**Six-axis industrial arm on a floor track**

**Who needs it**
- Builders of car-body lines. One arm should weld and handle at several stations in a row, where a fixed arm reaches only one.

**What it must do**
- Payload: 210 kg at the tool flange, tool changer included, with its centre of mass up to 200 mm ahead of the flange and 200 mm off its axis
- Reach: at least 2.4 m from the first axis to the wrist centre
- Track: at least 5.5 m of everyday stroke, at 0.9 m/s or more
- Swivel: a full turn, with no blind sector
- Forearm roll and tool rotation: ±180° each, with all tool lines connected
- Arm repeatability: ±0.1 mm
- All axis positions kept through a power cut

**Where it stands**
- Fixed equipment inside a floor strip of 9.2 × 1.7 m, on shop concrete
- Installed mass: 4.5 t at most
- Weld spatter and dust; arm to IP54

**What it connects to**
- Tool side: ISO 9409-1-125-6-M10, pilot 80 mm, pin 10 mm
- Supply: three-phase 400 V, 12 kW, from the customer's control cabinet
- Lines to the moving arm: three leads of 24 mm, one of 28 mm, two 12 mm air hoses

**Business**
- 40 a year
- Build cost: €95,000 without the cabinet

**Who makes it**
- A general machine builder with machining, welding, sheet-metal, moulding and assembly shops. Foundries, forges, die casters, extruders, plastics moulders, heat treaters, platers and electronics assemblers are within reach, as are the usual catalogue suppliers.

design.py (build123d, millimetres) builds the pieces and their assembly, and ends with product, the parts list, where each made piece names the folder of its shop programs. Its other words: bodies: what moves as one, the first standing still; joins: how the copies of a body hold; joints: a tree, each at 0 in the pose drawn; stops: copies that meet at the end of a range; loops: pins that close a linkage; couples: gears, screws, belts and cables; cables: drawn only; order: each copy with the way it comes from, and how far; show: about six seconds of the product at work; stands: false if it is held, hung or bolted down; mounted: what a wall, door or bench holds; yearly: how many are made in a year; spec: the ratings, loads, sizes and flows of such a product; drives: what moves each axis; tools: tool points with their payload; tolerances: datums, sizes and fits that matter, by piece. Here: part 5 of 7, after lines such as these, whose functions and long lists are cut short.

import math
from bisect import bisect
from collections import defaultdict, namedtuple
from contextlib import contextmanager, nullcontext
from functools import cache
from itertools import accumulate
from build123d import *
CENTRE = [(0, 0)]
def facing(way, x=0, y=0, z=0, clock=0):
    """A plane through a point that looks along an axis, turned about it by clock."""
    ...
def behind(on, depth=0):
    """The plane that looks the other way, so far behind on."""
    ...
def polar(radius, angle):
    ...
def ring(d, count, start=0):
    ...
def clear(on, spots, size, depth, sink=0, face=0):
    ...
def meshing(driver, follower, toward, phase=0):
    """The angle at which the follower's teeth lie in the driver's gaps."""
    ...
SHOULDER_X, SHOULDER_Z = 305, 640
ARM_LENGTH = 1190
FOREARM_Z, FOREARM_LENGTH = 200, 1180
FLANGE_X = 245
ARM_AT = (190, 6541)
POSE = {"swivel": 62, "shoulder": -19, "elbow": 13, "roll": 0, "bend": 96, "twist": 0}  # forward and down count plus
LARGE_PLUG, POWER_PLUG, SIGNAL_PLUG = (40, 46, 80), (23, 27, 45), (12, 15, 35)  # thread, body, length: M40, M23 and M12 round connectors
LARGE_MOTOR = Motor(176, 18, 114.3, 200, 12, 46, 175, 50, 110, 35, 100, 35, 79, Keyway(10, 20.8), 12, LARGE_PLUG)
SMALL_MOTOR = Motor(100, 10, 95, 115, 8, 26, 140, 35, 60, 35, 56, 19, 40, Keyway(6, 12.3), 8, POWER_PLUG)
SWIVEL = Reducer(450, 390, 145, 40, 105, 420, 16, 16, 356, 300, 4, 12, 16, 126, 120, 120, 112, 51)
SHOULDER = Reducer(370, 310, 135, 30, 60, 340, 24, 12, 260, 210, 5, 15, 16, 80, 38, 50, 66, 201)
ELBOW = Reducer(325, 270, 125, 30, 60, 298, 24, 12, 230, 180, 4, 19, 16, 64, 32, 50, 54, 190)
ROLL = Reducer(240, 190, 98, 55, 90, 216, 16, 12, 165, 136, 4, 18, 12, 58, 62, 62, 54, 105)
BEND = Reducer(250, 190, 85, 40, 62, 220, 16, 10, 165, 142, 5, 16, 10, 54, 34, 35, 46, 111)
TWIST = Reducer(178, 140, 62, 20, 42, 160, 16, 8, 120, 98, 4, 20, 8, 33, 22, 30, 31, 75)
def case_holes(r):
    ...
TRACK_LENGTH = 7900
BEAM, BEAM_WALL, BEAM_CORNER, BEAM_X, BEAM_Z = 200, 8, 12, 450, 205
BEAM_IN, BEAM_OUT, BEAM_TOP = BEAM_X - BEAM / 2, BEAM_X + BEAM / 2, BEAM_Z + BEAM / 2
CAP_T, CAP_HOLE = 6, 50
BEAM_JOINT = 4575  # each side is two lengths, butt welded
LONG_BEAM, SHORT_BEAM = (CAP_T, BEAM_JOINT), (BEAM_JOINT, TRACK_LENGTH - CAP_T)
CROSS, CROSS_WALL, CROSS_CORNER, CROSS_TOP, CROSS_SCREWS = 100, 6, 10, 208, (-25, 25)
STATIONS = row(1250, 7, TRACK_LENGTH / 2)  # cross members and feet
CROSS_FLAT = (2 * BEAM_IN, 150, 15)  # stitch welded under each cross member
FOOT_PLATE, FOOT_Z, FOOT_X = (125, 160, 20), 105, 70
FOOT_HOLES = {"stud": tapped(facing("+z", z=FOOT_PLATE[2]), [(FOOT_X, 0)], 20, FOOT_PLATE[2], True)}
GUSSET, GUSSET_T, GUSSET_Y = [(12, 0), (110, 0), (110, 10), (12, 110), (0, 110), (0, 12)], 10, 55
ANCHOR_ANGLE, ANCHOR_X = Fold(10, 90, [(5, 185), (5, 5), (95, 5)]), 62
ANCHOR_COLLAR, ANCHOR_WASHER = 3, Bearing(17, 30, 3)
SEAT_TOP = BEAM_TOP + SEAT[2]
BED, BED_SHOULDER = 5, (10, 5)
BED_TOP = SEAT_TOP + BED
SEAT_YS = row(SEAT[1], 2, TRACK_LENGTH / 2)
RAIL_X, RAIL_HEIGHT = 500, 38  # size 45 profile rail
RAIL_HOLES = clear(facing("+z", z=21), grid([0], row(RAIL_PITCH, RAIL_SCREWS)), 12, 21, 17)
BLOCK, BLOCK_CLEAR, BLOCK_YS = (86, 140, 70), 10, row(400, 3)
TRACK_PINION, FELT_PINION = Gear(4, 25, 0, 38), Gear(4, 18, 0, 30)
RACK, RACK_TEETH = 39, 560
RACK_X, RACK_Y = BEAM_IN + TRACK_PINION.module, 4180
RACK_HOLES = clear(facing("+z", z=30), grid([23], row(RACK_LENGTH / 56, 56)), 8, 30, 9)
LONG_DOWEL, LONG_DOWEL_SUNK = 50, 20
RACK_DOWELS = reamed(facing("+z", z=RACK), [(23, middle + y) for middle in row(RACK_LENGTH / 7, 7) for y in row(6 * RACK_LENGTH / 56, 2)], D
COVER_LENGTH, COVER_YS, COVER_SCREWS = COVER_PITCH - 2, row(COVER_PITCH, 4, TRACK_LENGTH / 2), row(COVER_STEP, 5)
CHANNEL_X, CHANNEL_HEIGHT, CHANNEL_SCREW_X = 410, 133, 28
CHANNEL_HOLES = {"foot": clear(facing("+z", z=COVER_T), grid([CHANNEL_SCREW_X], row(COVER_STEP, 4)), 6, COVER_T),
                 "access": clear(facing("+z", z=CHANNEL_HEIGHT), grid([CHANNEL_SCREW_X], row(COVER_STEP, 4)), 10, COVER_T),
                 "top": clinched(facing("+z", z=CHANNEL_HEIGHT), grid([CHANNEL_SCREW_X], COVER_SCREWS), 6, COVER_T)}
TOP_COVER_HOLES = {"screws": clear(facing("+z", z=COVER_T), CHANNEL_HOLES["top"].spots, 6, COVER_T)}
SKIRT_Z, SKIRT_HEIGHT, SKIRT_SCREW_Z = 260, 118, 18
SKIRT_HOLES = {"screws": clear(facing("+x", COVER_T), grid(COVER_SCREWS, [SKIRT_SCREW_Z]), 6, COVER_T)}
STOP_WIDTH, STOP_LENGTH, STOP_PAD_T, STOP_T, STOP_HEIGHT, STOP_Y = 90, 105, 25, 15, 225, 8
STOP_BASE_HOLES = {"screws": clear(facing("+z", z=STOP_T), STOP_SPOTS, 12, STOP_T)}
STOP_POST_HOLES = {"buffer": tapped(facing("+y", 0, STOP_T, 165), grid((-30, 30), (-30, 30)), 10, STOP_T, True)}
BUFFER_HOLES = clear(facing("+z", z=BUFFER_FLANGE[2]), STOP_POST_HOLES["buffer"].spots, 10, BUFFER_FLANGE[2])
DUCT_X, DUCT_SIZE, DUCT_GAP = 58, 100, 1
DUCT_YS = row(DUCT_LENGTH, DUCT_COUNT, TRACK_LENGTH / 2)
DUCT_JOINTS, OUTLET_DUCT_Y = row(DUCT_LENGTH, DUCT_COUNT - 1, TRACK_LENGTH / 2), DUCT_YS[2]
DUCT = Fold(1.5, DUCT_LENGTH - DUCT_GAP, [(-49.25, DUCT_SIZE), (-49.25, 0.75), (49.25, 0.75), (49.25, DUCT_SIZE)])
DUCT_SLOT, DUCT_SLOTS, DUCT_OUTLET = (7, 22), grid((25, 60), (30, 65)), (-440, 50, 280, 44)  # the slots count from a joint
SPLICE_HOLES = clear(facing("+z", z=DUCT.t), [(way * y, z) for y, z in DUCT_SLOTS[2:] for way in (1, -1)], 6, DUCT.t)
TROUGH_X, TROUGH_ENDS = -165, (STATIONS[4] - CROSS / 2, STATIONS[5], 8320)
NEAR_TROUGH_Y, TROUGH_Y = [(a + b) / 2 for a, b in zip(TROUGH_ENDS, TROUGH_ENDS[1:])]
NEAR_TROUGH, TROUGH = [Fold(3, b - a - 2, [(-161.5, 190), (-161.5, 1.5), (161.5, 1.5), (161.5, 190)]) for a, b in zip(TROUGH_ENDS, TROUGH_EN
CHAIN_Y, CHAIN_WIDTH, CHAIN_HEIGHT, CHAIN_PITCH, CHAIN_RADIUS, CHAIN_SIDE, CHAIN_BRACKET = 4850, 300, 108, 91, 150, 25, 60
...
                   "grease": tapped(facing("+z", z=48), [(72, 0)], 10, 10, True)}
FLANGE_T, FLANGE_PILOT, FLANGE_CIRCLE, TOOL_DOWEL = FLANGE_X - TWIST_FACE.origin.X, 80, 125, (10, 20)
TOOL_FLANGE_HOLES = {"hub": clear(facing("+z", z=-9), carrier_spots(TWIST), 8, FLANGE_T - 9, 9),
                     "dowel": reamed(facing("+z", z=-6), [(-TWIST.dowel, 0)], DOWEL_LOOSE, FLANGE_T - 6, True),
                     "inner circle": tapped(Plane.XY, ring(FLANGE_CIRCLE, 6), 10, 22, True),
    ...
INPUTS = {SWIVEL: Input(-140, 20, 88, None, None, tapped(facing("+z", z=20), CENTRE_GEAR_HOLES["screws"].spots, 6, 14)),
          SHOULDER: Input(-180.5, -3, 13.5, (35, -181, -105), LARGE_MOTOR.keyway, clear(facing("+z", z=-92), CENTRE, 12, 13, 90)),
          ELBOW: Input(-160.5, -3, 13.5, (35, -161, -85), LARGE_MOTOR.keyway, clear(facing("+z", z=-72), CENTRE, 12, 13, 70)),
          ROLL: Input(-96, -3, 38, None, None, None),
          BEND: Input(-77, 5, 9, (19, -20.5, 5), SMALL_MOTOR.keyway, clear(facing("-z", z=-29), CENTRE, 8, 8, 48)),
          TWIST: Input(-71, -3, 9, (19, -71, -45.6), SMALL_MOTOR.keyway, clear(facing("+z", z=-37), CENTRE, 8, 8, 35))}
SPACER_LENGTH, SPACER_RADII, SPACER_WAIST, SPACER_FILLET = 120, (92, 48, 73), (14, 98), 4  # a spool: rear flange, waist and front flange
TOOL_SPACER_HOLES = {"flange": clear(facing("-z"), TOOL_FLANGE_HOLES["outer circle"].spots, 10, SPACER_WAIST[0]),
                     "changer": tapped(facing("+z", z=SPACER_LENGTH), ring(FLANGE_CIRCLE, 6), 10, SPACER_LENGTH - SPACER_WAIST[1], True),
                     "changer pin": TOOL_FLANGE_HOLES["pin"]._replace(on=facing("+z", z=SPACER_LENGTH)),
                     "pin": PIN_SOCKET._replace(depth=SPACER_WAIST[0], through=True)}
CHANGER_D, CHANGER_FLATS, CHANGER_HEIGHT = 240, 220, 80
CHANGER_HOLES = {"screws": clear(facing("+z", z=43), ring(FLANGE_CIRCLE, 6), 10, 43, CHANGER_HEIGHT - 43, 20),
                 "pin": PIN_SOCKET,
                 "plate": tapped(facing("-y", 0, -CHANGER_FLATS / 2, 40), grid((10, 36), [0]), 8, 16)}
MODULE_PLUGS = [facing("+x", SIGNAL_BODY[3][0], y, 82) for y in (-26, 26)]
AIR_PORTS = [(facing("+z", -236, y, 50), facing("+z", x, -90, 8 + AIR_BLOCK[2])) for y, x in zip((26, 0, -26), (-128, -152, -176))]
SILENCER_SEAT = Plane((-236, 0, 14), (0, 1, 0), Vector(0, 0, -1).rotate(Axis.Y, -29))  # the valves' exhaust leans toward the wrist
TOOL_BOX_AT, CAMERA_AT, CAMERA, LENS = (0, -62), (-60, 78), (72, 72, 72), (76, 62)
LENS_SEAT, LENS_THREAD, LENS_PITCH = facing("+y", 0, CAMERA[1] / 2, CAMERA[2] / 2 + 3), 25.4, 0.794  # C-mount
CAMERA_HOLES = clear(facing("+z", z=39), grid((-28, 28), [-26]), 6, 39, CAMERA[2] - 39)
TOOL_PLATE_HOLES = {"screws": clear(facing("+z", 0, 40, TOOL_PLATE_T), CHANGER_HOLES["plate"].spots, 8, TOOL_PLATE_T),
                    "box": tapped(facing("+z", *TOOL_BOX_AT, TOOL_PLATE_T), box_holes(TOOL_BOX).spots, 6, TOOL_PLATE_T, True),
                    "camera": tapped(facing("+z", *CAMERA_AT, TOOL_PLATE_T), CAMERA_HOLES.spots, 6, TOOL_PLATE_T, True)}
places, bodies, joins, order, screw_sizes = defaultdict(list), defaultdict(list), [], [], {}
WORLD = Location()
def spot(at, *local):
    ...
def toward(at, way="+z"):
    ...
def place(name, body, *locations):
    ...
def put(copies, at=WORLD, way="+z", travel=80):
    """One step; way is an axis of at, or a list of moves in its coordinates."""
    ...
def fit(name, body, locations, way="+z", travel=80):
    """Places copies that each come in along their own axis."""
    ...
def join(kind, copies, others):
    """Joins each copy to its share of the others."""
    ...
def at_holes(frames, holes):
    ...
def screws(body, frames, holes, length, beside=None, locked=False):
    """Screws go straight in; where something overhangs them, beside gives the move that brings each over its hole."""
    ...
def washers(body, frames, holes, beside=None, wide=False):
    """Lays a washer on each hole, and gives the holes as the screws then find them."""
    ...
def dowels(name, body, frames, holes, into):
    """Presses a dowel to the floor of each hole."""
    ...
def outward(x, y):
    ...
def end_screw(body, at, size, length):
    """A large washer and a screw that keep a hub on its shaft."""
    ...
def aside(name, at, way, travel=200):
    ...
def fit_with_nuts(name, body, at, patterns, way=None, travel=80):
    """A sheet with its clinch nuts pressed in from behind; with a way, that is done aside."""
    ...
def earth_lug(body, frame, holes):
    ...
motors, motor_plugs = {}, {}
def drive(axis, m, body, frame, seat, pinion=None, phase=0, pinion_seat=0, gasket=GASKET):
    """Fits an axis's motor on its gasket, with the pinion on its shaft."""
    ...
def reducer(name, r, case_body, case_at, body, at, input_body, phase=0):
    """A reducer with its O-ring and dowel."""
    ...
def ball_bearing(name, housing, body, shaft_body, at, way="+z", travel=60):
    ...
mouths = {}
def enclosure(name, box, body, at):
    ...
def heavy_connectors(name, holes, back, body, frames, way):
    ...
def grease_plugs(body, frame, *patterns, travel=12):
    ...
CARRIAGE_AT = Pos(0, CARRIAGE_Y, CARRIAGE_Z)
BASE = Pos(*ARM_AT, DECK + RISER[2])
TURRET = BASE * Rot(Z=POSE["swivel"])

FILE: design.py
ARM = TURRET * Pos(SHOULDER_X, 0, SHOULDER_Z) * Rot(Y=POSE["shoulder"])
FOREARM = ARM * Pos(Z=ARM_LENGTH) * Rot(Y=POSE["elbow"])
WRIST_CENTRE = FOREARM * Pos(FOREARM_LENGTH, 0, FOREARM_Z)
WRIST = WRIST_CENTRE * Rot(X=POSE["roll"])
HAND = WRIST * Rot(Y=POSE["bend"])
TOOL = HAND * facing("+x", FLANGE_X, clock=POSE["twist"]).location
SIDES = [WORLD, Pos(Y=TRACK_LENGTH) * Rot(Z=180)]  # the left side is the right one, turned about the track's middle

# The ladder is MAG welded in a jig.
near, far = [Pos(BEAM_X, sum(ends) / 2, BEAM_Z) for ends in (LONG_BEAM, SHORT_BEAM)]
right = fit("Long beam", "frame", near) + fit("Short beam", "frame", far)
crosses = [Pos(0, y, CROSS_TOP - CROSS / 2) for y in STATIONS]
rungs = fit("Cross member", "frame", crosses[:3], "-x") + fit("Trough cross member", "frame", crosses[3:], "-x")
left = fit("Long beam", "frame", SIDES[1] * near, "+x") + fit("Short beam", "frame", SIDES[1] * far, "+x")
join("weld", rungs, right)
join("weld", rungs[::-1], left)
join("weld", fit("Cross flat", "frame", [at * Pos(Z=-CROSS / 2 - CROSS_FLAT[2]) for at in crosses], "-z"), rungs)
SHELF_AT = Pos(TROUGH_X, TROUGH_ENDS[0], CHAIN_Z - SHELF[2])
ribs = join("weld", fit("Shelf rib", "frame", [SHELF_AT * Pos(x) for x in SHELF_RIB_XS], "-y"), [rungs[4]])
join("weld", ribs, fit("Chain shelf", "frame", SHELF_AT))
foot_plates, stop_frames = [], []
for side, beams, seats in zip(SIDES, (right, left), (("Near rack seat", "Far rack seat"), ("Rail seat", "Rail seat"))):
    join("weld", beams[1:], beams[:1])
    ends = [side * Pos(BEAM_X), side * Pos(BEAM_X, TRACK_LENGTH) * Rot(Z=180)]
    join("weld", fit("End cap", "frame", [end * facing("-y", 0, CAP_T, BEAM_Z).location for end in ends]), beams)
    for name, y, carrier in zip(seats, SEAT_YS, beams):
        join("weld", fit(name, "frame", side * Pos(BEAM_X, y, BEAM_TOP)), [carrier])
    join("weld", fit("Stop pad", "frame", [end * Pos(0, STOP_Y, BEAM_TOP) for end in ends]), beams)
    stop_frames += [end * Pos(0, STOP_Y, BEAM_TOP + STOP_PAD_T) for end in ends]
    feet = [side * Pos(BEAM_OUT, y, FOOT_Z) for y in STATIONS]
    plates = join("weld", fit("Foot plate", "frame", feet, "+x"), beams)
    gussets = join("weld", fit("Foot gusset", "frame", [at * Pos(0, y, FOOT_PLATE[2]) for at in feet for y in (-GUSSET_Y, GUSSET_Y)], "+x", 140), plates)
    join("weld", gussets, [beams[y > BEAM_JOINT] for y in STATIONS])
    join("weld", fit("Anchor angle", "frame", [at * Pos(FOOT_PLATE[0], 0, ANCHOR_COLLAR - FOOT_Z) for at in feet[::3]], "+x"), plates[::3])
    foot_plates += feet
join("weld", fit("Switch dog", "frame", [Pos(BEAM_IN - DOG[0] / 2, y, DOG_Z) for y in DOG_YS], "-x"), right)
fit("Levelling foot", "frame", [at * Pos(FOOT_X, 0, -FOOT_Z) for at in foot_plates], "-z")
fit("Foot nut", "frame", at_holes(foot_plates, FOOT_HOLES["stud"]))
anchors = fit("Floor anchor", "frame", [at * Pos(ANCHOR_X, 0, -ANCHOR_COLLAR) for at in places["Anchor angle"]], "-z")  # the track is lowered onto them
fit("Anchor washer", "frame", [at * Pos(ANCHOR_X, 0, ANCHOR_ANGLE.t) for at in places["Anchor angle"]])
fit("Anchor nut", "frame", [at * Pos(Z=ANCHOR_WASHER.width) for at in places["Anchor washer"]])

# Rails, rack, ducts and covers.
RAILS, RACK_AT = [side * Pos(RAIL_X, TRACK_LENGTH / 2, BED_TOP) for side in SIDES], Pos(RACK_X, RACK_Y, BED_TOP)
rack_seats, beds = ["Near rack seat-1", "Far rack seat-1"], place("Rack bed", "frame", RACK_AT) + place("Rail bed", "frame", *RAILS)
order.append({"put": beds, "in_place": "poured"})
for bed, seats in zip(beds, (rack_seats, rack_seats, ["Rail seat-1", "Rail seat-2"])):
    join("glue", seats, [bed])
fit("Guide rail", "frame", RAILS)
screws("frame", RAILS, RAIL_HOLES, 45)
fit("Rack", "frame", RACK_AT)
screws("frame", RACK_AT, RACK_HOLES, 50)
for at in at_holes(RACK_AT, RACK_DOWELS):
    join("press", fit("Long dowel", "frame", at * Pos(Z=-RACK - BED - LONG_DOWEL_SUNK)), [rack_seats[at.position.Y > TRACK_LENGTH / 2]])
FLANKS = [Pos(0, CARRIAGE_Y) * Rot(Z=turn) for turn in (0, 180)]
for y in BLOCK_YS:
    put(place("Guide block", "carriage", *[Pos(Y=y) * at * Pos(RAIL_X, 0, BED_TOP) for at in FLANKS]), WORLD, "+y", TRACK_LENGTH + 90 - CARRIAGE_Y - y)
for k, y in enumerate(COVER_YS):
    fit_with_nuts("Cover channel", "frame", SIDES[1] * Pos(CHANNEL_X, y, SEAT_TOP), CHANNEL_HOLES, "+z")
    with aside(f"rack channel {k + 1}", WORLD, "+z", 120):  # spot welded
        channel = fit_with_nuts("Cover channel", "frame", Pos(CHANNEL_X, y, SEAT_TOP), CHANNEL_HOLES)
        join("weld", fit("Rack cover", "frame", Pos(CHANNEL_X, y, SEAT_TOP), "-x"), channel)
screws("frame", places["Cover channel"], CHANNEL_HOLES["foot"], 12)
fit("Saddle", "carriage", [at * Pos(SADDLE_X, 0, SADDLE_Z) for at in FLANKS])
screws("carriage", places["Saddle"], SADDLE_HOLES["blocks"], 45)
fit("Top cover", "frame", [at * Pos(Z=CHANNEL_HEIGHT) for at in places["Cover channel"]])
screws("frame", places["Top cover"], TOP_COVER_HOLES["screws"], 10)
fit("Skirt", "frame", [side * Pos(BEAM_OUT, y, SKIRT_Z) for side in SIDES for y in COVER_YS], "+x")
screws("frame", places["Skirt"], SKIRT_HOLES["screws"], 12)
ducts = []
for y in DUCT_YS:
    at = Pos(DUCT_X, y, CROSS_TOP)
    ducts += fit("Outlet duct" if y == OUTLET_DUCT_Y else "Wiring duct", "frame", at)
    screws("frame", at, duct_holes(y), 10)
for k, y in enumerate(DUCT_JOINTS):
    walls = [facing(way, DUCT_X + side * DUCT_SIZE / 2, y, CROSS_TOP).location for way, side in (("+x", 1), ("-x", -1))]
    splices = walls if k % 2 else [at * Pos(Z=-2 * DUCT.t) for at in walls]
    outer = walls if k % 2 else [at * Pos(Z=-DUCT.t) for at in walls]
    fit("Duct splice", "frame", splices, "+y", DUCT_SIZE)
    screws("frame", outer, SPLICE_HOLES, 10)
    fit("Splice nut", "frame", [at * Pos(Z=-2 * DUCT.t) * Rot(X=180) for at in at_holes(outer, SPLICE_HOLES)], travel=15)
fit("Duct grommet", "frame", places["Outlet duct"][0] * facing("-x", -DUCT_SIZE / 2, *DUCT_OUTLET[:2]).location, travel=20)
join("rests", fit("Duct lid", "frame", [Pos(DUCT_X, y, CROSS_TOP + DUCT_SIZE) for y in DUCT_YS]), ducts)
for name, fold, y in (("Near trough", NEAR_TROUGH, NEAR_TROUGH_Y), ("Chain trough", TROUGH, TROUGH_Y)):
    fit(name, "frame", Pos(TROUGH_X, y, CROSS_TOP), travel=300)
    screws("frame", places[name], trough_holes(fold, y), 12)
PLUGS = Pos(TROUGH_X, STATIONS[3], CROSS_TOP)
fit_with_nuts("Plug bracket", "frame", PLUGS, PLUG_BRACKET_HOLES, "+z")
screws("frame", PLUGS, PLUG_BRACKET_HOLES["screws"], 12)
track_earth = earth_lug("frame", PLUGS, PLUG_BRACKET_HOLES["earth"])
fit("Air union", "frame", [PLUGS * UNION_FACE.location * Pos(x, y) for x, y in UNION], travel=30)
fit("Air union nut", "frame", [at * facing("-z", z=-PLUG_BRACKET.t).location for at in places["Air union"]], travel=30)
track_plugs = heavy_connectors("Heavy coupling", COUPLING_HOLES, facing("-z", 0, CONNECTOR_GLAND_Y, -COUPLING_BACK - CONNECTOR_GLAND), "frame",
                               [PLUGS * PLUG_FACE.location * Pos(x) for x in PLUG_XS], "+y")
CHAIN = Pos(TROUGH_X, CHAIN_Y, CHAIN_Z)
put(place("Chain lower run", "frame", CHAIN) + place("Chain upper run", "carriage", CHAIN), travel=300)
screws("frame", CHAIN, CHAIN_HOLES["fixed"], 12)

# The carriage and its drive.
dowels("Dowel", "carriage", places["Saddle"], SADDLE_HOLES["dowels"], ["Saddle-1", "Saddle-2"])
side_bars = fit("Side bar", "carriage", [at * Pos(SIDE_BAR_X, 0, SADDLE_Z + SADDLE[2]) for at in FLANKS])
JACK = CARRIAGE_AT * Pos(*DRIVE_AT, CARRIAGE[2]) * Pos(-(DRIVE_PLATE[0] + JACK_BLOCK[0]) / 2 - JACK_GAP)
with aside("carriage", WORLD, [(0, -200, 0), (0, 0, 200)]):
    deck = fit("Carriage plate", "carriage", CARRIAGE_AT)
    risers = join("weld", fit("Riser", "carriage", [Pos(ARM_AT[0] + x, ARM_AT[1] + y, DECK) for x, y in RISER_SPOTS]), deck)
    join("weld", fit("Locating block", "carriage", [Pos(ARM_AT[0] + x, ARM_AT[1] + y, DECK) for x, y in LOCATOR_SPOTS]), deck)
    join("weld", fit("Jack block", "carriage", JACK), deck)
dowels("Long dowel", "carriage", places["Side bar"][0], SIDE_BAR_HOLES["plate dowels"], side_bars[:1])
fit("Deck screw", "carriage", at_holes(CARRIAGE_AT, CARRIAGE_HOLES["bars"]), travel=120)
join("press", fit("Deck grommet", "carriage", CARRIAGE_AT * Pos(*LEAD_WAY), travel=40), deck)
fit("Tow plate", "carriage", CARRIAGE_AT * CARRIAGE_HOLES["tow plate"].on.location, [(0, -80, 0), (0, 0, 100)])
screws("carriage", places["Tow plate"], TOW_HOLES["screws"], 20)
screws("carriage", CHAIN, CHAIN_HOLES["moving"], 12)
GEARBOX = CARRIAGE_AT * Pos(*DRIVE_AT, CARRIAGE[2] + DRIVE_PLATE[2])
PINION_RADIUS = TRACK_PINION.module * TRACK_PINION.teeth / 2
PINION_PHASE = math.degrees((RACK_Y - CARRIAGE_Y - DRIVE_AT[1]) % (math.pi * TRACK_PINION.module) / PINION_RADIUS)
PINION = GEARBOX * facing("-z", z=GEARBOX_SHOULDER, clock=-PINION_PHASE).location
OILER, FELT_RADIUS = CARRIAGE_AT * Pos(*OILER_AT, -OILER_LENGTH), RACK_X - OILER_AT[0]
FELT_PHASE = math.degrees((RACK_Y - CARRIAGE_Y - OILER_AT[1]) % (math.pi * FELT_PINION.module) / FELT_RADIUS)
with aside("rack oiler", WORLD, [(-90, 0, 0), (0, 520, 0)]):
    fit("Oiler post", "carriage", OILER)
    fit("Felt pinion", "felt pinion", OILER * Pos(Z=-FELT_PINION.z1 - 0.1) * Rot(Z=FELT_PHASE), "-z")
    fit("Oiler axle", "carriage", OILER * Rot(X=180))
    fit("Oil fitting", "carriage", at_holes(OILER, OILER_PORT), travel=20)
screws("carriage", CARRIAGE_AT, CARRIAGE_HOLES["oiler"], 50)
fit("Oil fitting", "carriage", CARRIAGE_AT * facing("-z", *LUBRICATOR_AT).location, travel=20)
fit("Lubricator", "carriage", at_holes(CARRIAGE_AT, CARRIAGE_HOLES["lubricator"]), travel=20)
SWITCHES = CARRIAGE_AT * Pos(*SWITCH_AT)
with aside("limit switches", WORLD, "+y", 420):
    fit_with_nuts("Switch bracket", "carriage", SWITCHES, SWITCH_BRACKET_HOLES)
    fit("Limit switch", "carriage", [SWITCHES * SWITCH_BRACKET_HOLES["switches"].on.location * Pos(y) for y in SWITCH_YS])
    screws("carriage", places["Limit switch"], SWITCH_HOLES, 50)
screws("carriage", SWITCHES, SWITCH_BRACKET_HOLES["screws"], 12)
with aside("track drive", WORLD, [(-DRIVE_SHIFT, 0, 0), (0, 0, 300)]):
    fit("Drive plate", "carriage", GEARBOX * Pos(Z=-DRIVE_PLATE[2]))
    put([*place("Track gearbox case", "carriage", GEARBOX), *place("Track gearbox output", "track pinion", GEARBOX * Rot(Z=PINION_PHASE)),
         *place("Track gearbox planet", "track pinion", *[GEARBOX * Rot(Z=PINION_PHASE) * Pos(x, y) for x, y in ring(62, 3)]),
         *place("Track gearbox input", "track rotor", GEARBOX * GEARBOX_SEAT.offset(-GEARBOX_TOP).location)], travel=240)
    screws("carriage", GEARBOX, GEARBOX_HOLES["foot"], 30)
    join("press", fit("Track pinion", "track pinion", PINION), ["Track gearbox output-1"])  # shrunk on at 150 C
    end_screw("track pinion", PINION * Pos(Z=TRACK_PINION.z1), 20, 40)
with aside("jack screw", WORLD, "-x", JACK_SCREW):
    jack_at = JACK * JACK_HOLES["screw"].on.location
    screws("carriage", jack_at, clear(facing("+z", z=JACK_SCREW - JACK_BLOCK[0] - JACK_GAP), CENTRE, 12, 0), JACK_SCREW)
    fit("Jack nut", "carriage", jack_at, "-z")
screws("carriage", places["Drive plate"], washers("carriage", places["Drive plate"], DRIVE_SLOTS), 55)
drive("track", LARGE_MOTOR, "carriage", GEARBOX, GEARBOX_SEAT, gasket=0)
for k, at in enumerate(stop_frames):
    post_at = at * Pos(0, STOP_LENGTH - STOP_T, STOP_T)
    with aside(f"end stop {k + 1}", WORLD, "+z", 80):
        stop = fit("Stop base", "frame", at)
        post = join("weld", fit("Stop post", "frame", post_at), stop)
        join("weld", join("weld", fit("Stop gusset", "frame", at * Pos(Z=STOP_T), "-y", 120), stop), post)
        fit("Track buffer", "frame", post_at * STOP_POST_HOLES["buffer"].on.location)
        screws("frame", places["Track buffer"][k], BUFFER_HOLES, 30)
screws("frame", stop_frames, STOP_BASE_HOLES["screws"], 35)

# Base and axis 1.
dowels("Base dowel", "carriage", places["Riser"][::3], RISER_HOLES["dowel"], risers[::3])
fit("Base", "carriage", BASE)
screws("carriage", BASE, BASE_HOLES["feet"], 80)
grease_plugs("carriage", BASE, BASE_HOLES["grease"])
join("press", fit("Air way grommet", "carriage", BASE * AIR_WAY.location, travel=50), ["Base-1"])
fit("Swivel stop", "swivel stop", BASE * Pos(-SLIDER_X, 0, SLIDER_Z))
fit("Arm buffer", "swivel stop", [places["Swivel stop"][0] * on.location for on in SLIDER_PADS], travel=20)
screws("carriage", BASE, BASE_HOLES["rod head"], 300)
base_earth = earth_lug("carriage", BASE, BASE_HOLES["earth"])
fit("Cable sleeve", "carriage", BASE * Pos(Z=SLEEVE_Z))
screws("carriage", places["Cable sleeve"], SLEEVE_HOLES["screws"], 16)
join("press", fit("Cable transit", "carriage", BASE * facing("+x", BASE_REAR, 0, BASE_WINDOW[2]).location, "-z", 130), ["Base-1"])
PANEL_AT, FIELD_AT, MANIFOLD_AT = BASE * BOX_FACE.offset(PANEL_GASKET).location, BASE * Pos(FIELD_BOX_ON.origin.X), BASE * BASE_HOLES["manifold"].on.location
HATCH_AT = PANEL_AT * PANEL_HOLES["hatch"].on.offset(PANEL_GASKET).location
BOARD_FRAME, BATTERY_FRAME = PANEL_AT * BOARD_ON.location, HATCH_AT * BATTERY_ON.location
fit("Panel gasket", "carriage", BASE * BOX_FACE.location)
with aside("connector panel", WORLD, "-x"):
    fit_with_nuts("Connector panel", "carriage", PANEL_AT, PANEL_HOLES)
    fit("Board spacer", "carriage", at_holes(PANEL_AT, PANEL_HOLES["board"]), travel=20)
    fit("Battery board", "carriage", BOARD_FRAME, "-z", 20)
    screws("carriage", BOARD_FRAME, BOARD_HOLES, 6)
screws("carriage", PANEL_AT, PANEL_HOLES["screws"], 16)
base_plugs = heavy_connectors("Heavy socket", CONNECTOR_HOLES, facing("-z", z=-8), "carriage", [PANEL_AT * PANEL_FACE.location * Pos(x) for x in PANEL_SOCKETS], "+z")
fit("Hatch gasket", "carriage", PANEL_AT * PANEL_HOLES["hatch"].on.location)
with aside("battery hatch", WORLD, "-x"):
    fit("Battery hatch", "carriage", HATCH_AT)
    fit("Encoder battery", "carriage", BATTERY_FRAME, travel=20)
    screws("carriage", BATTERY_FRAME, BATTERY_HOLES, 16)
screws("carriage", HATCH_AT, HATCH_HOLES["screws"], 20)
fit("Air manifold", "carriage", MANIFOLD_AT)
screws("carriage", MANIFOLD_AT, MANIFOLD_HOLES, 50)
fit_with_nuts("Field box bracket", "carriage", FIELD_AT, FIELD_BRACKET_HOLES, "+z")
screws("carriage", FIELD_AT, FIELD_BRACKET_HOLES["screws"], 16)
enclosure("Field box", FIELD_BOX, "carriage", BASE * FIELD_BOX_ON.location)
SWIVEL_CASE, SWIVEL_AT = BASE * SWIVEL_FACE.location, TURRET * SWIVEL_FACE.location
with aside("swivel reducer", WORLD, "+z", 270):
    reducer("Swivel", SWIVEL, "carriage", SWIVEL_CASE, "turret", SWIVEL_AT, "centre gear")
screws("carriage", SWIVEL_CASE, case_holes(SWIVEL), 90)
with aside("centre gear", TURRET, "+z", 100):
    gear = fit("Centre gear", "centre gear", TURRET * Pos(Z=CENTRE_GEAR_Z))
    join("press", ball_bearing("Centre bearing", None, "turret", "centre gear", places["Centre gear"][0] * Pos(Z=CENTRE_BEARING_AT))[1:], gear)
screws("centre gear", places["Centre gear"], CENTRE_GEAR_HOLES["screws"], 35)

with aside("turret", TURRET, "+z", 150):
    turret = fit("Turret", "turret", TURRET)
    join("press", fit("Swivel stop pin", "turret", TURRET * STOP_PIN_SEAT.location), turret)
fit("Turret screw", "turret", at_holes(TURRET, TURRET_HOLES["hub"]), travel=95)
join("press", fit("Sleeve oil seal", "turret", TURRET * TURRET_SEATS["seal bore"].on.location, travel=50), ["Turret-1"])
grease_plugs("turret", TURRET, TURRET_HOLES["swivel grease"], TURRET_HOLES["shoulder grease"])
with aside("harness guard", TURRET, "-x", 20):
    guard = fit("Harness guard", "turret", TURRET * GUARD_ON.location)
    join("weld", fit("Guard gusset", "turret", places["Harness guard"][0], "-z"), guard)
    fit("Arm buffer", "turret", at_holes(places["Harness guard"], GUARD_HOLES["buffer"]), travel=20)
screws("turret", places["Harness guard"], GUARD_HOLES["screws"], 20)
drive("swivel", LARGE_MOTOR, "turret", TURRET, SWIVEL_MOTOR_SEAT, "Swivel pinion",
      SWIVEL_MOTOR_ANGLE - meshing(CENTRE_GEAR, SWIVEL_PINION, SWIVEL_MOTOR_ANGLE), SWIVEL_PINION.z1)
enclosure("Turret box", TURRET_BOX, "turret", TURRET * TURRET_BOX_ON.location)
CLEAT_AT, DECK_CLIP = TURRET * CLEAT_ON.location, TURRET * TURRET_CLAMP_ON.location
with aside("harness arch", TURRET, "+z", 30):
    fit("Harness arch", "turret", TURRET)
    fit("Harness post", "turret", TURRET * POST_ON.location, "-y")
    screws("turret", places["Harness post"], POST_HOLES["screws"], 20)
fit("Arch screw", "turret", at_holes(TURRET, HARNESS_ARCH_HOLES["foot"]), travel=30)
fit("Cable cleat", "turret", CLEAT_AT, travel=10)
screws("turret", CLEAT_AT, CLEAT_HOLES, 50)
fit("Saddle clip", "turret", DECK_CLIP, travel=10)
screws("turret", DECK_CLIP, SADDLE_CLIP_HOLES, 25)

# Axis 2, the lower arm and its balancer, which is fitted empty and charged with the arm upright.
SHOULDER_CASE, SHOULDER_AT = TURRET * SHOULDER_AXIS.offset(SHOULDER_Y).location, ARM * SHOULDER_FACE.location
with aside("shoulder reducer", SHOULDER_AT, "+z"):
    reducer("Shoulder", SHOULDER, "turret", SHOULDER_CASE, "lower arm", SHOULDER_AT, "shoulder rotor", 180 - POSE["shoulder"])
screws("turret", SHOULDER_CASE, case_holes(SHOULDER), 50)
drive("shoulder", LARGE_MOTOR, "turret", TURRET, SHOULDER_MOTOR_SEAT)
screws("shoulder rotor", SHOULDER_AT, INPUTS[SHOULDER].holes, 35)
HEAD_AT, FOOT_AT = Vector(spot(ARM, STRUT_HEAD[0], STRUT_Y, STRUT_HEAD[1])), Vector(spot(TURRET, STRUT_FOOT[0], STRUT_Y, STRUT_FOOT[1]))
STRUT = Plane(HEAD_AT, Vector(toward(ARM, "+y")).cross(HEAD_AT - FOOT_AT), HEAD_AT - FOOT_AT).location
ARM_CLIP, ARM_CLAMP = [ARM * on.location for on in ARM_CLAMPS_ON]
fit("Balancer foot pin", "turret", TURRET * PIVOT_SEAT.location)
with aside("lower arm", ARM, "+y"):
    fit("Lower arm", "lower arm", ARM)
    grease_plugs("lower arm", ARM, ARM_HOLES["shoulder grease"], ARM_HOLES["elbow grease"], travel=180)
    put(place("Balancer cylinder", "balancer cylinder", STRUT) + place("Balancer rod", "balancer rod", STRUT * Pos(Z=-(HEAD_AT - FOOT_AT).length)), STRUT, "-z", 1100)
    fit("Balancer head pin", "lower arm", ARM * PIN_SEAT.location, travel=200)
    screws("lower arm", places["Balancer head pin"], HEAD_PIN_HOLES["screws"], 25)
    fit("Balancer spacer", "lower arm", ARM * behind(PIN_SEAT, -PIN_STEP).location, travel=100)
    end_screw("lower arm", places["Balancer spacer"][0] * Pos(Z=PIN_SPACER_LENGTH), 12, 25)
    join("press", fit("Bore cap", "lower arm", ARM * facing("-y", STRUT_HEAD[0], PIN_BOSS_Y[0], STRUT_HEAD[1]).location, travel=20), ["Lower arm-1"])
    fit("Arm buffer", "lower arm", [ARM * on.location for on in lug_faces(SHOULDER_LUG) + lug_faces(ELBOW_LUG, ARM_LENGTH)], travel=20)
screws("lower arm", ARM, ARM_HOLES["shoulder hub"], 65)
end_screw("turret", TURRET * PIVOT_SEAT.location * Pos(Z=FOOT_PIN[-1][1]), 16, 160)
for name, at, holes in (("Saddle clip", ARM_CLIP, SADDLE_CLIP_HOLES), ("Harness clamp", ARM_CLAMP, CLAMP_HOLES)):
    fit(name, "lower arm", at, travel=20)
    screws("lower arm", at, holes, 25)

# Axis 3, and the three concentric shafts.
ELBOW_CASE, ELBOW_AT = FOREARM * facing("+y", y=ELBOW_Y).location, ARM * ELBOW_FACE.location
SHAFTS = FOREARM * FOREARM_AXIS.location


def shaft_seal(name, body, at, into, travel=80):
    """Presses in a lip seal; at lies on its open side and looks away from the grease."""
    join("press", fit(name, body, at, "-z", travel), into)


with aside("elbow", ARM, "-y"):
    fit("Elbow housing", "forearm", FOREARM)
    with aside("elbow reducer", ELBOW_AT, "+z", 160):
        reducer("Elbow", ELBOW, "forearm", ELBOW_CASE, "lower arm", ELBOW_AT, "elbow rotor", POSE["elbow"] + 90)
    screws("forearm", ELBOW_CASE, case_holes(ELBOW), 50)
    drive("elbow", LARGE_MOTOR, "forearm", FOREARM, ELBOW_MOTOR_SEAT)
    screws("elbow rotor", ELBOW_AT, INPUTS[ELBOW].holes, 35)
screws("lower arm", ARM, ARM_HOLES["elbow hub"], 55)
join("press", fit("Needle bearing 18", "forearm", SHAFTS * Pos(Z=TRAINS["twist"].x0 - 2), travel=150), ["Elbow housing-1"])
for axis, train in TRAINS.items():
    name, body, at = axis.capitalize(), axis + " shaft", SHAFTS * Pos(Z=train.x0)
    fit("Thrust washer 32" if axis == "roll" else "Thrust washer 18", "forearm" if axis == "twist" else body, SHAFTS * Pos(Z=train.wheel_x - 1.55 - 0.05 * (axis == "twist")), travel=950)
    with aside(body, SHAFTS, "+z", 950):
        shaft = fit(name + " shaft", body, at)
        if cup := needle_cup(axis):
            front = at * Pos(Z=cup_floors(axis)[1])
            join("press", fit(f"Needle bearing {cup.bore}", body, at * Pos(Z=CUP_SUNK), "-z") + fit(f"Needle bearing {cup.bore}", body, front), shaft)
            shaft_seal(f"Sealing ring {cup.bore}", body, front * facing("-z", z=cup.width + CUP_SEALS[axis].width).location, shaft)
        else:
            join("snap", fit("Wheel snap ring", body, SHAFTS * Pos(Z=train.wheel_x + WHEEL_RING_AT), "-z"), shaft)
        join("press", fit("Shaft key", body, at * Pos(train.d / 2 - KEY_SUNK, 0, key_place(axis)), "+x", 10), shaft)
        join("press", fit(name + " wheel", body, SHAFTS * Pos(Z=train.wheel_x), "-z"), shaft)
fit("Wheel shim", "roll shaft", SHAFTS * Pos(Z=SHAFT_BEARING_X - SHIMS["Wheel shim"].width), travel=850)
dowels("Dowel", "forearm", FOREARM, ELBOW_HOLES["dowel"], ["Elbow housing-1"])
with aside("forearm tube", SHAFTS, "+z", 850):
    tube = fit("Forearm tube", "forearm", FOREARM)
    for at in (SHAFTS * Pos(Z=SHAFT_BEARING_X), SHAFTS * facing("-z", z=BULKHEAD_X).location):
        shaft_seal("Shaft oil seal", "forearm", at * Pos(Z=SEAL_SUNK), tube)
        join("press", ball_bearing("Shaft bearing", tube[0], "forearm", "roll shaft", at, "-z")[1:], ["Roll shaft-1"])  # a push fit, as the ring slides along the shaft
join("snap", fit("Shaft snap ring", "roll shaft", SHAFTS * Pos(Z=SHAFT_RING_X)), ["Roll shaft-1"])
# Both flanges' screws are tightened to 45 kN, which is 145 MPa under a washer.
screws("forearm", FOREARM, washers("forearm", FOREARM, FOREARM_HOLES["rear"], outward, wide=True), 45, outward, locked=True)
for axis, train in TRAINS.items():
    drive(axis, SMALL_MOTOR, "forearm", FOREARM, wrist_motor_seat(axis), axis.capitalize() + " pinion", meshing(WRIST_WHEEL, WRIST_PINION, train.angle), pinion_length("twist"))

# The wrist is built aside and slid onto the shafts.
ROLL_CASE, ROLL_AT = WRIST_CENTRE * ROLL_FACE.location, WRIST * ROLL_FACE.location
BEND_CASE, BEND_AT = HAND * BEND_FACE.location, WRIST * BEND_FACE.location
TWIST_CASE, TWIST_AT = HAND * TWIST_FACE.location, TOOL * Pos(Z=-FLANGE_T)
NECK, SPUR_CASE = WRIST * facing("-x", clock=180).location, HAND * facing("+y", y=SPUR_CASE_Y).location
HALF_TOOTH = 180 / SMALL_MITRE.teeth
CROSS_PHASE = meshing(CROSS_GEAR, CROSS_GEAR, 0, HALF_TOOTH - POSE["bend"])
CROSS_SHAFTS = {"first cross shaft": WRIST * facing("+y", clock=HALF_TOOTH).location, "second cross shaft": HAND * facing("+y", CROSS_X, clock=CROSS_PHASE).location}


def cross_shaft(body, housing, housing_body, face_at):
    at = CROSS_SHAFTS[body]
    gear = fit("Cross bevel gear", body, at, travel=100)
    fit("Cross shim", body, at * Pos(Z=CROSS_BEARING_AT[0] - SHIMS["Cross shim"].width), travel=70)
    for z in CROSS_BEARING_AT:
        join("press", ball_bearing("Cross bearing", housing, housing_body, body, at * Pos(Z=z), travel=70)[1:], gear)
    fit("Bearing retainer", housing_body, face_at, travel=40)
    screws(housing_body, face_at, RETAINER_HOLES["screws"], 10)

with aside("wrist", WRIST, "+x", 220):
    fit("Bending housing", "hand", HAND)
    with aside("bend reducer", BEND_AT, "-z", 100):
        reducer("Bend", BEND, "hand", BEND_CASE, "wrist", BEND_AT, "bend input", HALF_TOOTH)
        fit("Stub shim", "bend input", BEND_AT * Pos(Z=INPUTS[BEND].socket[1]))
        fit("Bend bevel wheel", "bend input", BEND_AT * Rot(Z=HALF_TOOTH) * facing("-z", z=-BEND_FACE.origin.Y).location, "-z")
        screws("bend input", BEND_AT, INPUTS[BEND].holes, 25)
    fit("Wrist cap", "hand", BEND_CASE * facing("-z", z=-BEND.rear).location)
    screws("hand", places["Wrist cap"], WRIST_CAP_HOLES["small screws"], 35)
    screws("hand", places["Wrist cap"], WRIST_CAP_HOLES["screws"], 75)
    with aside("wrist body", HAND, [(0, 32.5, 0), (-300, 0, 0)]):
        wrist_body = fit("Wrist body", "wrist", WRIST)
        join("press", fit("Seal wear ring", "wrist", WRIST * WRIST_SEATS["seal spigot"].on.location), wrist_body)  # shrunk on at 120 C
        grease_plugs("wrist", WRIST, WRIST_HOLES["grease"])
    screws("wrist", WRIST, washers("wrist", WRIST, WRIST_HOLES["bend hub"]), 100)
    fit("Cartridge shim", "wrist", WRIST * CARTRIDGE_SEAT.location)
    with aside("bevel cartridge", NECK, "+z", 260):
        pinion = fit("Bend bevel pinion", "bend shaft", NECK)
        for z in reversed(NEEDLE_AT):
            join("press", fit("Needle bearing 25", "bend shaft", NECK * Pos(Z=z), "-z", z + 10), pinion)
        with aside("cartridge sleeve", NECK, "+z", 200):
            fit("Bevel cartridge", "wrist", NECK)
            join("press", ball_bearing("Neck bearing", "Bevel cartridge-1", "wrist", "bend shaft", NECK * Pos(Z=NECK_BEARING_AT[0]), "-z")[1:], pinion)
            fit("Neck spacer", "bend shaft", NECK, travel=200)
            join("press", ball_bearing("Neck bearing", "Bevel cartridge-1", "wrist", "bend shaft", NECK * Pos(Z=NECK_BEARING_AT[1]))[1:], pinion)
        fit("Bearing lock nut", "bend shaft", NECK * Pos(Z=NECK_BEARING_AT[1] + NECK_BEARING.width))
        with aside("twist bevel pinion", NECK, "-z", 200):
            fit("Twist bevel pinion", "twist shaft", NECK)
            fit("Thrust washer 25", "twist shaft", NECK * Pos(Z=SMALL_MITRE.back), travel=200)
        join("snap", fit("Circlip", "twist shaft", NECK * Pos(Z=CIRCLIP_AT), travel=100), ["Twist bevel pinion-1"])
    screws("wrist", NECK, CARTRIDGE_HOLES["screws"], 12)
    cross_shaft("first cross shaft", "Wrist body-1", "wrist", WRIST * facing("+y", y=CROSS_FACE).location)
    cross_shaft("second cross shaft", "Bending housing-1", "hand", HAND * facing("+y", CROSS_X, CROSS_FACE).location)
    with aside("twist reducer", TWIST_AT, "+z", 80):
        reducer("Twist", TWIST, "hand", TWIST_CASE, "flange", TWIST_AT, "twist input", HALF_TOOTH - CROSS_PHASE)
        fit("Stub shim", "twist input", TWIST_AT * facing("-z", z=INPUTS[TWIST].socket[2]).location)
        fit("Twist bevel wheel", "twist input", HAND * facing("+x", CROSS_X, clock=HALF_TOOTH - CROSS_PHASE).location, "-z")
        screws("twist input", TWIST_AT, INPUTS[TWIST].holes, 25)
    screws("hand", TWIST_CASE, case_holes(TWIST), 35)
    dowels("Dowel", "hand", HAND, HAND_HOLES["dowels"], ["Bending housing-1"])
    fit("Spur case", "hand", SPUR_CASE)
    shaft_seal("Case oil seal", "hand", SPUR_CASE * facing("-z", z=SPUR_CASE_FLOOR).location, ["Spur case-1"])
    for body, at in CROSS_SHAFTS.items():
        fit("Cross spur gear", body, at * Pos(Z=CROSS_FACE))
        end_screw(body, at * Pos(Z=CROSS_FACE + CROSS_GEAR_SEAT), 8, 20)
    fit("Spur cover", "hand", SPUR_CASE * Pos(Z=SPUR_CASE_HEIGHT))
    screws("hand", places["Spur cover"], SPUR_COVER_HOLES["long"], 45)
    screws("hand", places["Spur cover"], SPUR_COVER_HOLES["short"], 12)
    fit("Tool flange", "flange", TOOL)
    screws("flange", TOOL, TOOL_FLANGE_HOLES["hub"], 20)
    with aside("roll reducer", ROLL_AT, "-z", 60):
        reducer("Roll", ROLL, "forearm", ROLL_CASE, "wrist", ROLL_AT, "roll shaft")
    screws("wrist", WRIST, washers("wrist", WRIST, WRIST_HOLES["roll hub"], outward), 40, outward)
screws("forearm", FOREARM, washers("forearm", FOREARM, FOREARM_HOLES["front"], outward, wide=True), 40, outward, locked=True)
# Each gear room is filled at one plug until grease comes out at the next.
grease_plugs("forearm", FOREARM, *ELBOW_PORTS, FOREARM_HOLES["grease"])
grease_plugs("hand", places["Wrist cap"], WRIST_CAP_HOLES["grease"])
grease_plugs("hand", SPUR_CASE, SPUR_CASE_HOLES["grease"])
grease_plugs("flange", TOOL, TOOL_FLANGE_HOLES["grease"])
grease_plugs("hand", HAND, HAND_HOLES["grease"])

# Plugs, dress pack and tool.
for axis, ends in motor_plugs.items():
    power = ("Power plug", POWER_PLUG) if axis in TRAINS else ("Large power plug", LARGE_PLUG)
    for (name, plug), (body, at) in zip((power, ("Encoder plug", SIGNAL_PLUG)), ends):
        fit(name, body, at * Pos(Z=-plug[2]), travel=12)
fit("Wiring box plate", "forearm", FOREARM * Pos(BOX_PLATE_X))
screws("forearm", places["Wiring box plate"], BOX_PLATE_HOLES["screws"], 30)
elbow_clamp = FOREARM * Pos(BOX_PLATE_X) * BOX_PLATE_HOLES["clamp"].on.location
fit("Harness clamp", "forearm", elbow_clamp, travel=20)
screws("forearm", elbow_clamp, CLAMP_HOLES, 25)
enclosure("Wiring box", ELBOW_BOX, "forearm", FOREARM * ELBOW_BOX_ON.location)
for turn in (0, 180):
    fit("Cable drum half", "forearm", FOREARM * Pos(Z=FOREARM_Z) * Rot(X=turn), travel=150)
screws("forearm", places["Cable drum half"], DRUM_HOLES, 16)
fit("Collar strap", "wrist", [WRIST * Rot(X=turn) for turn in (0, 180)], "+y")
screws("wrist", places["Collar strap"], STRAP_HOLES["wrist"], 16)
for turn in (0, 180):
    with aside(f"collar half at {turn}", WRIST * Rot(X=turn), "+z", 150):
        collar = fit("Cable collar half", "wrist", WRIST * Pos(-FOREARM_LENGTH) * Rot(X=turn))
        join("glue", fit("Collar slide strip", "wrist", WRIST * Pos(STRAP_X[0]) * Rot(X=turn), "-z"), collar)
screws("wrist", places["Collar strap"], STRAP_HOLES["collar"], 16)
fit("Hose grommet", "wrist", WRIST * Rot(X=180) * facing("+x", STRAP_X[0], *COLLAR_OUTLET).location, travel=20)
fit_with_nuts("Hose arch", "wrist", WRIST * Pos(ARCH_X), ARCH_HOLES, "+z", 200)
screws("wrist", WRIST * Pos(ARCH_X), ARCH_HOLES["right"]._replace(on=ARCH_HOLES["right"].on.offset(STRAP.t)), 10)
screws("wrist", WRIST * Pos(ARCH_X), ARCH_HOLES["left"]._replace(on=ARCH_HOLES["left"].on.offset(STRAP.t)), 10)
dowels("Tool dowel", "flange", TOOL, TOOL_FLANGE_HOLES["pin"], ["Tool flange-1"])
dowels("Tool dowel", "flange", TOOL, TOOL_SPACER_HOLES["changer pin"], fit("Tool spacer", "flange", TOOL))
screws("flange", TOOL, washers("flange", TOOL, TOOL_SPACER_HOLES["flange"]._replace(on=facing("+z", z=SPACER_WAIST[0]))), 30)
CHANGER = TOOL * Pos(Z=SPACER_LENGTH)
put([copy for name, seats in (("Tool changer", [Plane.XY]), ("Changer signal module", [Plane.XY]), ("Changer bus node", [Plane.XY]), ("Changer socket", MODULE_PLUGS),
                              ("Changer air module", [Plane.XY]), ("Changer air fitting", [on for pair in AIR_PORTS for on in pair]), ("Changer silencer", [SILENCER_SEAT]))
     for copy in place(name, "flange", *[CHANGER * on.location for on in seats])], TOOL)
screws("flange", CHANGER, washers("flange", CHANGER, CHANGER_HOLES["screws"]), 65)
TOOL_PLATE_AT = CHANGER * facing("-y", y=-CHANGER_FLATS / 2).location
CAMERA_FRAME = TOOL_PLATE_AT * TOOL_PLATE_HOLES["camera"].on.location
fit("Tool plate", "flange", TOOL_PLATE_AT)
screws("flange", TOOL_PLATE_AT, TOOL_PLATE_HOLES["screws"], 20)
enclosure("Tool box", TOOL_BOX, "flange", TOOL_PLATE_AT * TOOL_PLATE_HOLES["box"].on.location)
put(place("Camera", "flange", CAMERA_FRAME) + place("Camera lens", "flange", CAMERA_FRAME * LENS_SEAT.location) + place("Camera plug", "flange", CAMERA_FRAME * Pos(Z=CAMERA[2])), CAMERA_FRAME)
screws("flange", CAMERA_FRAME, washers("flange", CAMERA_FRAME, CAMERA_HOLES), 45)  # the washers keep the tips off the changer's flat


# ---------------------------------------------------------------- cables and hoses

cables = []
RUBBER, TEAL, BLUE, RED, EARTH = "black rubber", "#1fa89a plastic", "#2a72d8 plastic", "#b5202a plastic", "#8fb523 plastic"
FRAMES = {"frame": WORLD, "carriage": BASE, "turret": TURRET, "lower arm": ARM, "forearm": FOREARM, "wrist": WRIST, "hand": HAND, "flange": CHANGER}


def via(body, x, y, z, way, at=None):
    at = at or FRAMES[body]
    return [body, spot(at, x, y, z), toward(at, way)]


def leave(port, aside=0):
    return via(port[0], aside, 0, 0, "+z", port[1])


def enter(port, aside=0):
    return via(port[0], aside, 0, 0, "-z", port[1])


def cable(d, finish, *through):
    cables.append({"d": d, "finish": finish, "through": list(through)})

def through_duct(x, z, out):
    """From the cabinet's lead on the floor into the duct's mouth, and out through its side."""
    z += CROSS_TOP
    return [via("frame", -520, 520 + 2 * x, z - 208, "+x"), via("frame", -120 - x, 370, z - 100, (0, -1, 1)), via("frame", -100 - x, 190, z + 6, (0.5, -1, 0)),
            via("frame", -20, 110 - x, z, "+x"), via("frame", DUCT_X + x, 220, z, "+y"), via("frame", DUCT_X + x, 3100, z, "+y"),
            via("frame", DUCT_X + x, 3410 + out, CROSS_TOP + DUCT_OUTLET[1], "+y"), via("frame", DUCT_X - 50, OUTLET_DUCT_Y + DUCT_OUTLET[0] + out, CROSS_TOP + DUCT_OUTLET[1], (-1, 1, 0))]


def through_chain(x):
    low, far = CHAIN_HEIGHT / 2 + 4, CHAIN_LOWER
    r = CHAIN_BEND - 8
    return [via("frame", x, -60, low, "+y", CHAIN), via("carriage", x, far, low, "+y", CHAIN), via("carriage", x, far + r, low + r + 4, "+z", CHAIN),
            *[via("carriage", x, y, low + 2 * r + 8, "-y", CHAIN) for y in (far, CARRIAGE_Y + TOW_Y - CHAIN_Y)]]


def through_transit(k):
    return [via("carriage", x, TRANSIT_BORES[k][0], BASE_WINDOW[2], "+x") for x in (BASE_REAR - 2, BASE_REAR + BASE_WALL + 2)]


def through_swivel(x, y, top):
    """Along the base's tunnel, up the sleeve, where it twists, and over to the turret's rear."""
    return [via("carriage", x - 100, y, 60 - x, "+x"), via("carriage", x, y, 140, "+z"), via("turret", x, y, 420, "+z"),
            via("turret", x + 45, y + 10, top - 110, "+z"), via("turret", -70, y + 5, top, "-x")]


def through_apron(x, z):
    """In at the near opening, behind its mullion, and out at the far one."""
    return [via("carriage", 190 + x, -340, z - 8, (1, 0.9, 0.1)), via("carriage", 257 + x, -190, z, (0.15, 1, 0)), via("carriage", 300 + x, 0, z, (0.3, 1, 0)),
            via("carriage", 365 + x, 262, z + 6, "+y")]


def in_drum(body, x, angle, along, about):
    """A point of the tool's hose, heading so much along the forearm and so much about it."""
    return via(body, x, *polar(HOSE_RADIUS, angle), Vector(along, *polar(about, angle + 90)).normalized(), FOREARM * Pos(Z=FOREARM_Z))


def into_trunk(x, z):
    """Along the deck into the mouth of the arm's sleeve."""
    return [via("turret", x, y, SADDLE_CLIP_Z + z, "+y", DECK_CLIP) for y in (-40, -10)]


def over_arch(x, y, top):
    """Over the post's saddle, and down the arch's back through the cleat."""
    back = CLEAT_ON.origin.X - CLEAT_Z + x
    return [via("turret", -215, y, top, "-x"), *[via("turret", back, y, z, "-z") for z in (top - 90, 530)], via("turret", back + 14, y + 70, 410 + y, (0.3, 1, -0.7)), *into_trunk(x, y)]


# Cabinet, duct, track plugs, chain, base plugs.
for k, ((plug, socket_back), (base_plug, _)) in enumerate(zip(track_plugs, base_plugs[::-1])):
    x = TROUGH_X + PLUG_XS[k]
    cable(24, RUBBER, *through_duct(25 * k - 25, 20, 55 * k - 105), via("frame", x / 2, 3520 + 50 * k, 170, (-1, 0.7, -0.3)), via("frame", x - 8 - 8 * k, 3700 + 15 * k, 190, (0, 1, 0.45)), enter(plug))
    cable(24, RUBBER, leave(socket_back), *through_chain(36 * k + 10), via("carriage", -740 + 30 * k, 300, 30, "-y"), via("carriage", -740 + 30 * k, 90 * k + 30, 70, "-y"), enter(base_plug))
# Protective earth, from the first lead to the track and to the base.
cable(5, EARTH, leave(track_plugs[0][1], 12), via("frame", -185, 4165, 222, (1, 0, -0.1)), enter(track_earth))
cable(5, EARTH, leave(base_plugs[2][1], 12), via("carriage", -400, -40, 135, "+y"), via("carriage", -365, 90, 135, "+y"), enter(base_earth))
# Field box, track motor and limit switches.
field = mouths["Field box"]
cable(28, RUBBER, *through_duct(24, 47, 100), via("frame", -10, 3760, 226, "+y"), via("frame", -8, 4170, 226, "+y"),
      via("frame", -120, 4520, 300, (-0.4, 1, 0)), *through_chain(-30), via("carriage", -780, 280, -20, "-y"), via("carriage", -760, -250, -30, "-y"),
      via("carriage", -560, -430, -5, (1, 0, 0.2)), enter(field[3]))
for k, (d, finish, plug) in enumerate(zip((16, 9), (RUBBER, RUBBER), motor_plugs["track"])):
    cable(d, finish, leave(field[k]), *through_apron(8 - 16 * k, 130), via("carriage", 250, 410, 132 + 15 * k, "-x"),
          via("carriage", 20, 410, 120 + 30 * k, (-1, 0, 0.3)), via("carriage", -75, 425, 200 + 60 * k, (0, 0.4, 1)), enter(plug))
for k, at in enumerate(places["Limit switch"]):
    cable(8, TEAL, leave(field[2], 9 * k - 4.5), *through_apron(9 * k, 148),
          via("carriage", 260, 440 + 9 * k, 120, (-1, 0, -0.5)),
          *[via("carriage", 0, 9 * k - 4.5, z, "-z", places["Deck grommet"][0]) for z in (LEAD_WAY_BUSH.width + 5, -5)],
          enter(("carriage", at * facing("+y", 0, SWITCH[1] / 2 + 20, SWITCH[2] / 2).location)))
# Oil for the rack.
cable(6, "clear", leave(("carriage", places["Oil fitting"][1] * Pos(Z=OIL_FITTING))), via("carriage", 140, 220, -94, (1, -0.7, 0), CARRIAGE_AT),
      enter(("carriage", places["Oil fitting"][0] * Pos(Z=OIL_FITTING))))
# Compressed air, by way of the manifold.
for way, finish in ((-1, BLUE), (1, RED)):
    outlet, inlet = [via("frame", 0, 0, end, "-z", places["Air union"][way > 0]) for end in UNION_ENDS]
    cable(12, RUBBER, *through_duct(7 * way - 6, 40, 48 + 10 * way), via("frame", -36, 3760, 238 + 8 * way, "+y"), inlet)
    cable(12, finish, outlet, via("frame", -150 - 40 * way, 4450, 340, (-0.3, 1, 0)),
          *through_chain(-75 - 10 * way), via("carriage", -815 - 8 * way, 280, -30, "-y"), via("carriage", -800 - 8 * way, -200, 10, "-y"),
          via("carriage", -640, -370 + 30 * way, 50 + 22 * way, (1, 0, 0.2)), via("carriage", -42, 14 * way, 20, "+x", MANIFOLD_AT))
    cable(12, TEAL, via("carriage", 42, 14 * way, 20, "+x", MANIFOLD_AT), via("carriage", -330, -334, 90 + 12 * way, "+x"), via("carriage", AIR_WAY_X, -270, 70 + 8 * way, "+y"),
          via("carriage", AIR_WAY_X, -140, 64 + 8 * way, "+y"), *through_swivel(7 * way, -27, 732 + 7 * way), *over_arch(4 - 7 * way, -12, 732 + 7 * way))
# Base to turret box, and on to the motors of axes 1 and 2.
turret_box = mouths["Turret box"]
for k, (d, x, y) in enumerate(((22, -14, -4), (14, -10, 18))):
    cable(d, RUBBER, leave(base_plugs[2 - k][1]), *through_transit(k), *through_swivel(x, y, 0)[:2], via("turret", x, y, 500, "+z"), via("turret", -85, -6, 590 + 24 * k, (-1, -0.25, 0)),
          via("turret", -180, -58, 560 + 28 * k, (-1, -0.5, -0.9)), via("turret", -212 - 20 * k, -85, 440, "-z"),
          via("turret", -185 - 20 * k, -190 - 8 * k, 362, (0.5, -1, 0)), via("turret", -70, -265 - 20 * k, 360, (1, -0.25, 0)), enter(turret_box[k]))
cable(50, RUBBER, via("turret", -180, -58, 572, (-1, -0.5, -0.9)), via("turret", -220, -85, 440, "-z"), via("turret", -216, -108, 388, (0.15, -0.65, -0.75)))  # chafing wrap
for d, z, gland, plug in zip((16, 9), (505, 620), turret_box[3:1:-1], motor_plugs["swivel"]):
    cable(d, RUBBER, leave(gland), via("turret", -70 - 7 * d, -250 - 5 * d, z, (-0.5, -0.3, 1)), enter(plug))
for d, gland, plug in zip((16, 9), turret_box[4:], motor_plugs["shoulder"]):
    cable(d, RUBBER, leave(gland), via("turret", -8, -250 - d, 500, "+z"), via("turret", 55, -385 + 5.3 * d, 622, (1, 0, 0.4)), enter(plug))
# The battery, whose lead is long enough to lay the hatch aside; its board's leads to the arm's six encoders, and to the track's by way of the field box.
board = {name: ("carriage", BOARD_FRAME * Pos(x, y, 8)) for name, (x, y) in BOARD_PLUGS.items()}
cable(4, RED, via("carriage", 20, BATTERY[1] / 2, 16, "+y", BATTERY_FRAME), *[via("carriage", x, y, 29, way, BOARD_FRAME) for x, y, way in ((-72, -20, "-x"), (-96, 3, "+y"), (-72, 26, "+x"), (-22, 26, "+x"))], enter(board["battery"]))
cable(5, RUBBER, leave(board["harness"]), via("carriage", -440, -185, 64, "+y"), via("carriage", -415, -70, 45, (0.4, 1, 0)), via("carriage", -400, -20, 68, (-0.3, 0.3, 1)), enter(base_plugs[1][1], 8))
cable(5, RUBBER, leave(board["track"]), via("carriage", -440, -212, 50, (0, 1, -0.7)), via("carriage", -430, -140, 32, (0.4, 1, 0)), *through_transit(4),
      *[via("carriage", AIR_WAY_X + 12, y, BASE_WINDOW[2], "-y") for y in (-140, -200)], via("carriage", AIR_WAY_X + 16, -320, 115, (0, -1, 0.6)), enter(field[4]))
# Base to wiring box, in a spatter-proof sleeve.
cable(24, "#e8e8ea plastic", leave(base_plugs[0][1]), *through_transit(3), *through_swivel(14, -2, 738), *over_arch(-7, 7, 738))
cable(18, RUBBER, leave(base_plugs[1][1], -8), *through_transit(2), *through_swivel(8, 20, 746), via("turret", -215, 40, 750, (-1, 0.3, 0)),
      *[via("turret", -292, 70, z, "-z") for z in (655, 545)], via("turret", -250, 115, 430, (0.6, 0.7, -0.8)), *into_trunk(8, 22))
cable(TRUNK_D + 6, "#74747f plastic", via("turret", 52, 4, 628, "+z"), *[via("turret", x, 0, 740, "-x") for x in (-70, -100)])  # chafing wrap
wiring_box = mouths["Wiring box"]
cable(TRUNK_D, "aluminium", *[via("turret", 0, y, SADDLE_CLIP_Z, "+y", DECK_CLIP) for y in (-40, 15)], via("turret", -110, 330, 490, (0.5, 0.6, 0.8)), via("turret", 40, 400, 500, (1, 0.2, -0.25)),
      via("turret", 250, 440, 490, (1, 0, 0.5)), via("turret", 300, 400, 680, (-0.3, -0.4, 1)), *[via("lower arm", 0, y, SADDLE_CLIP_Z, "-y", ARM_CLIP) for y in (20, -170)])
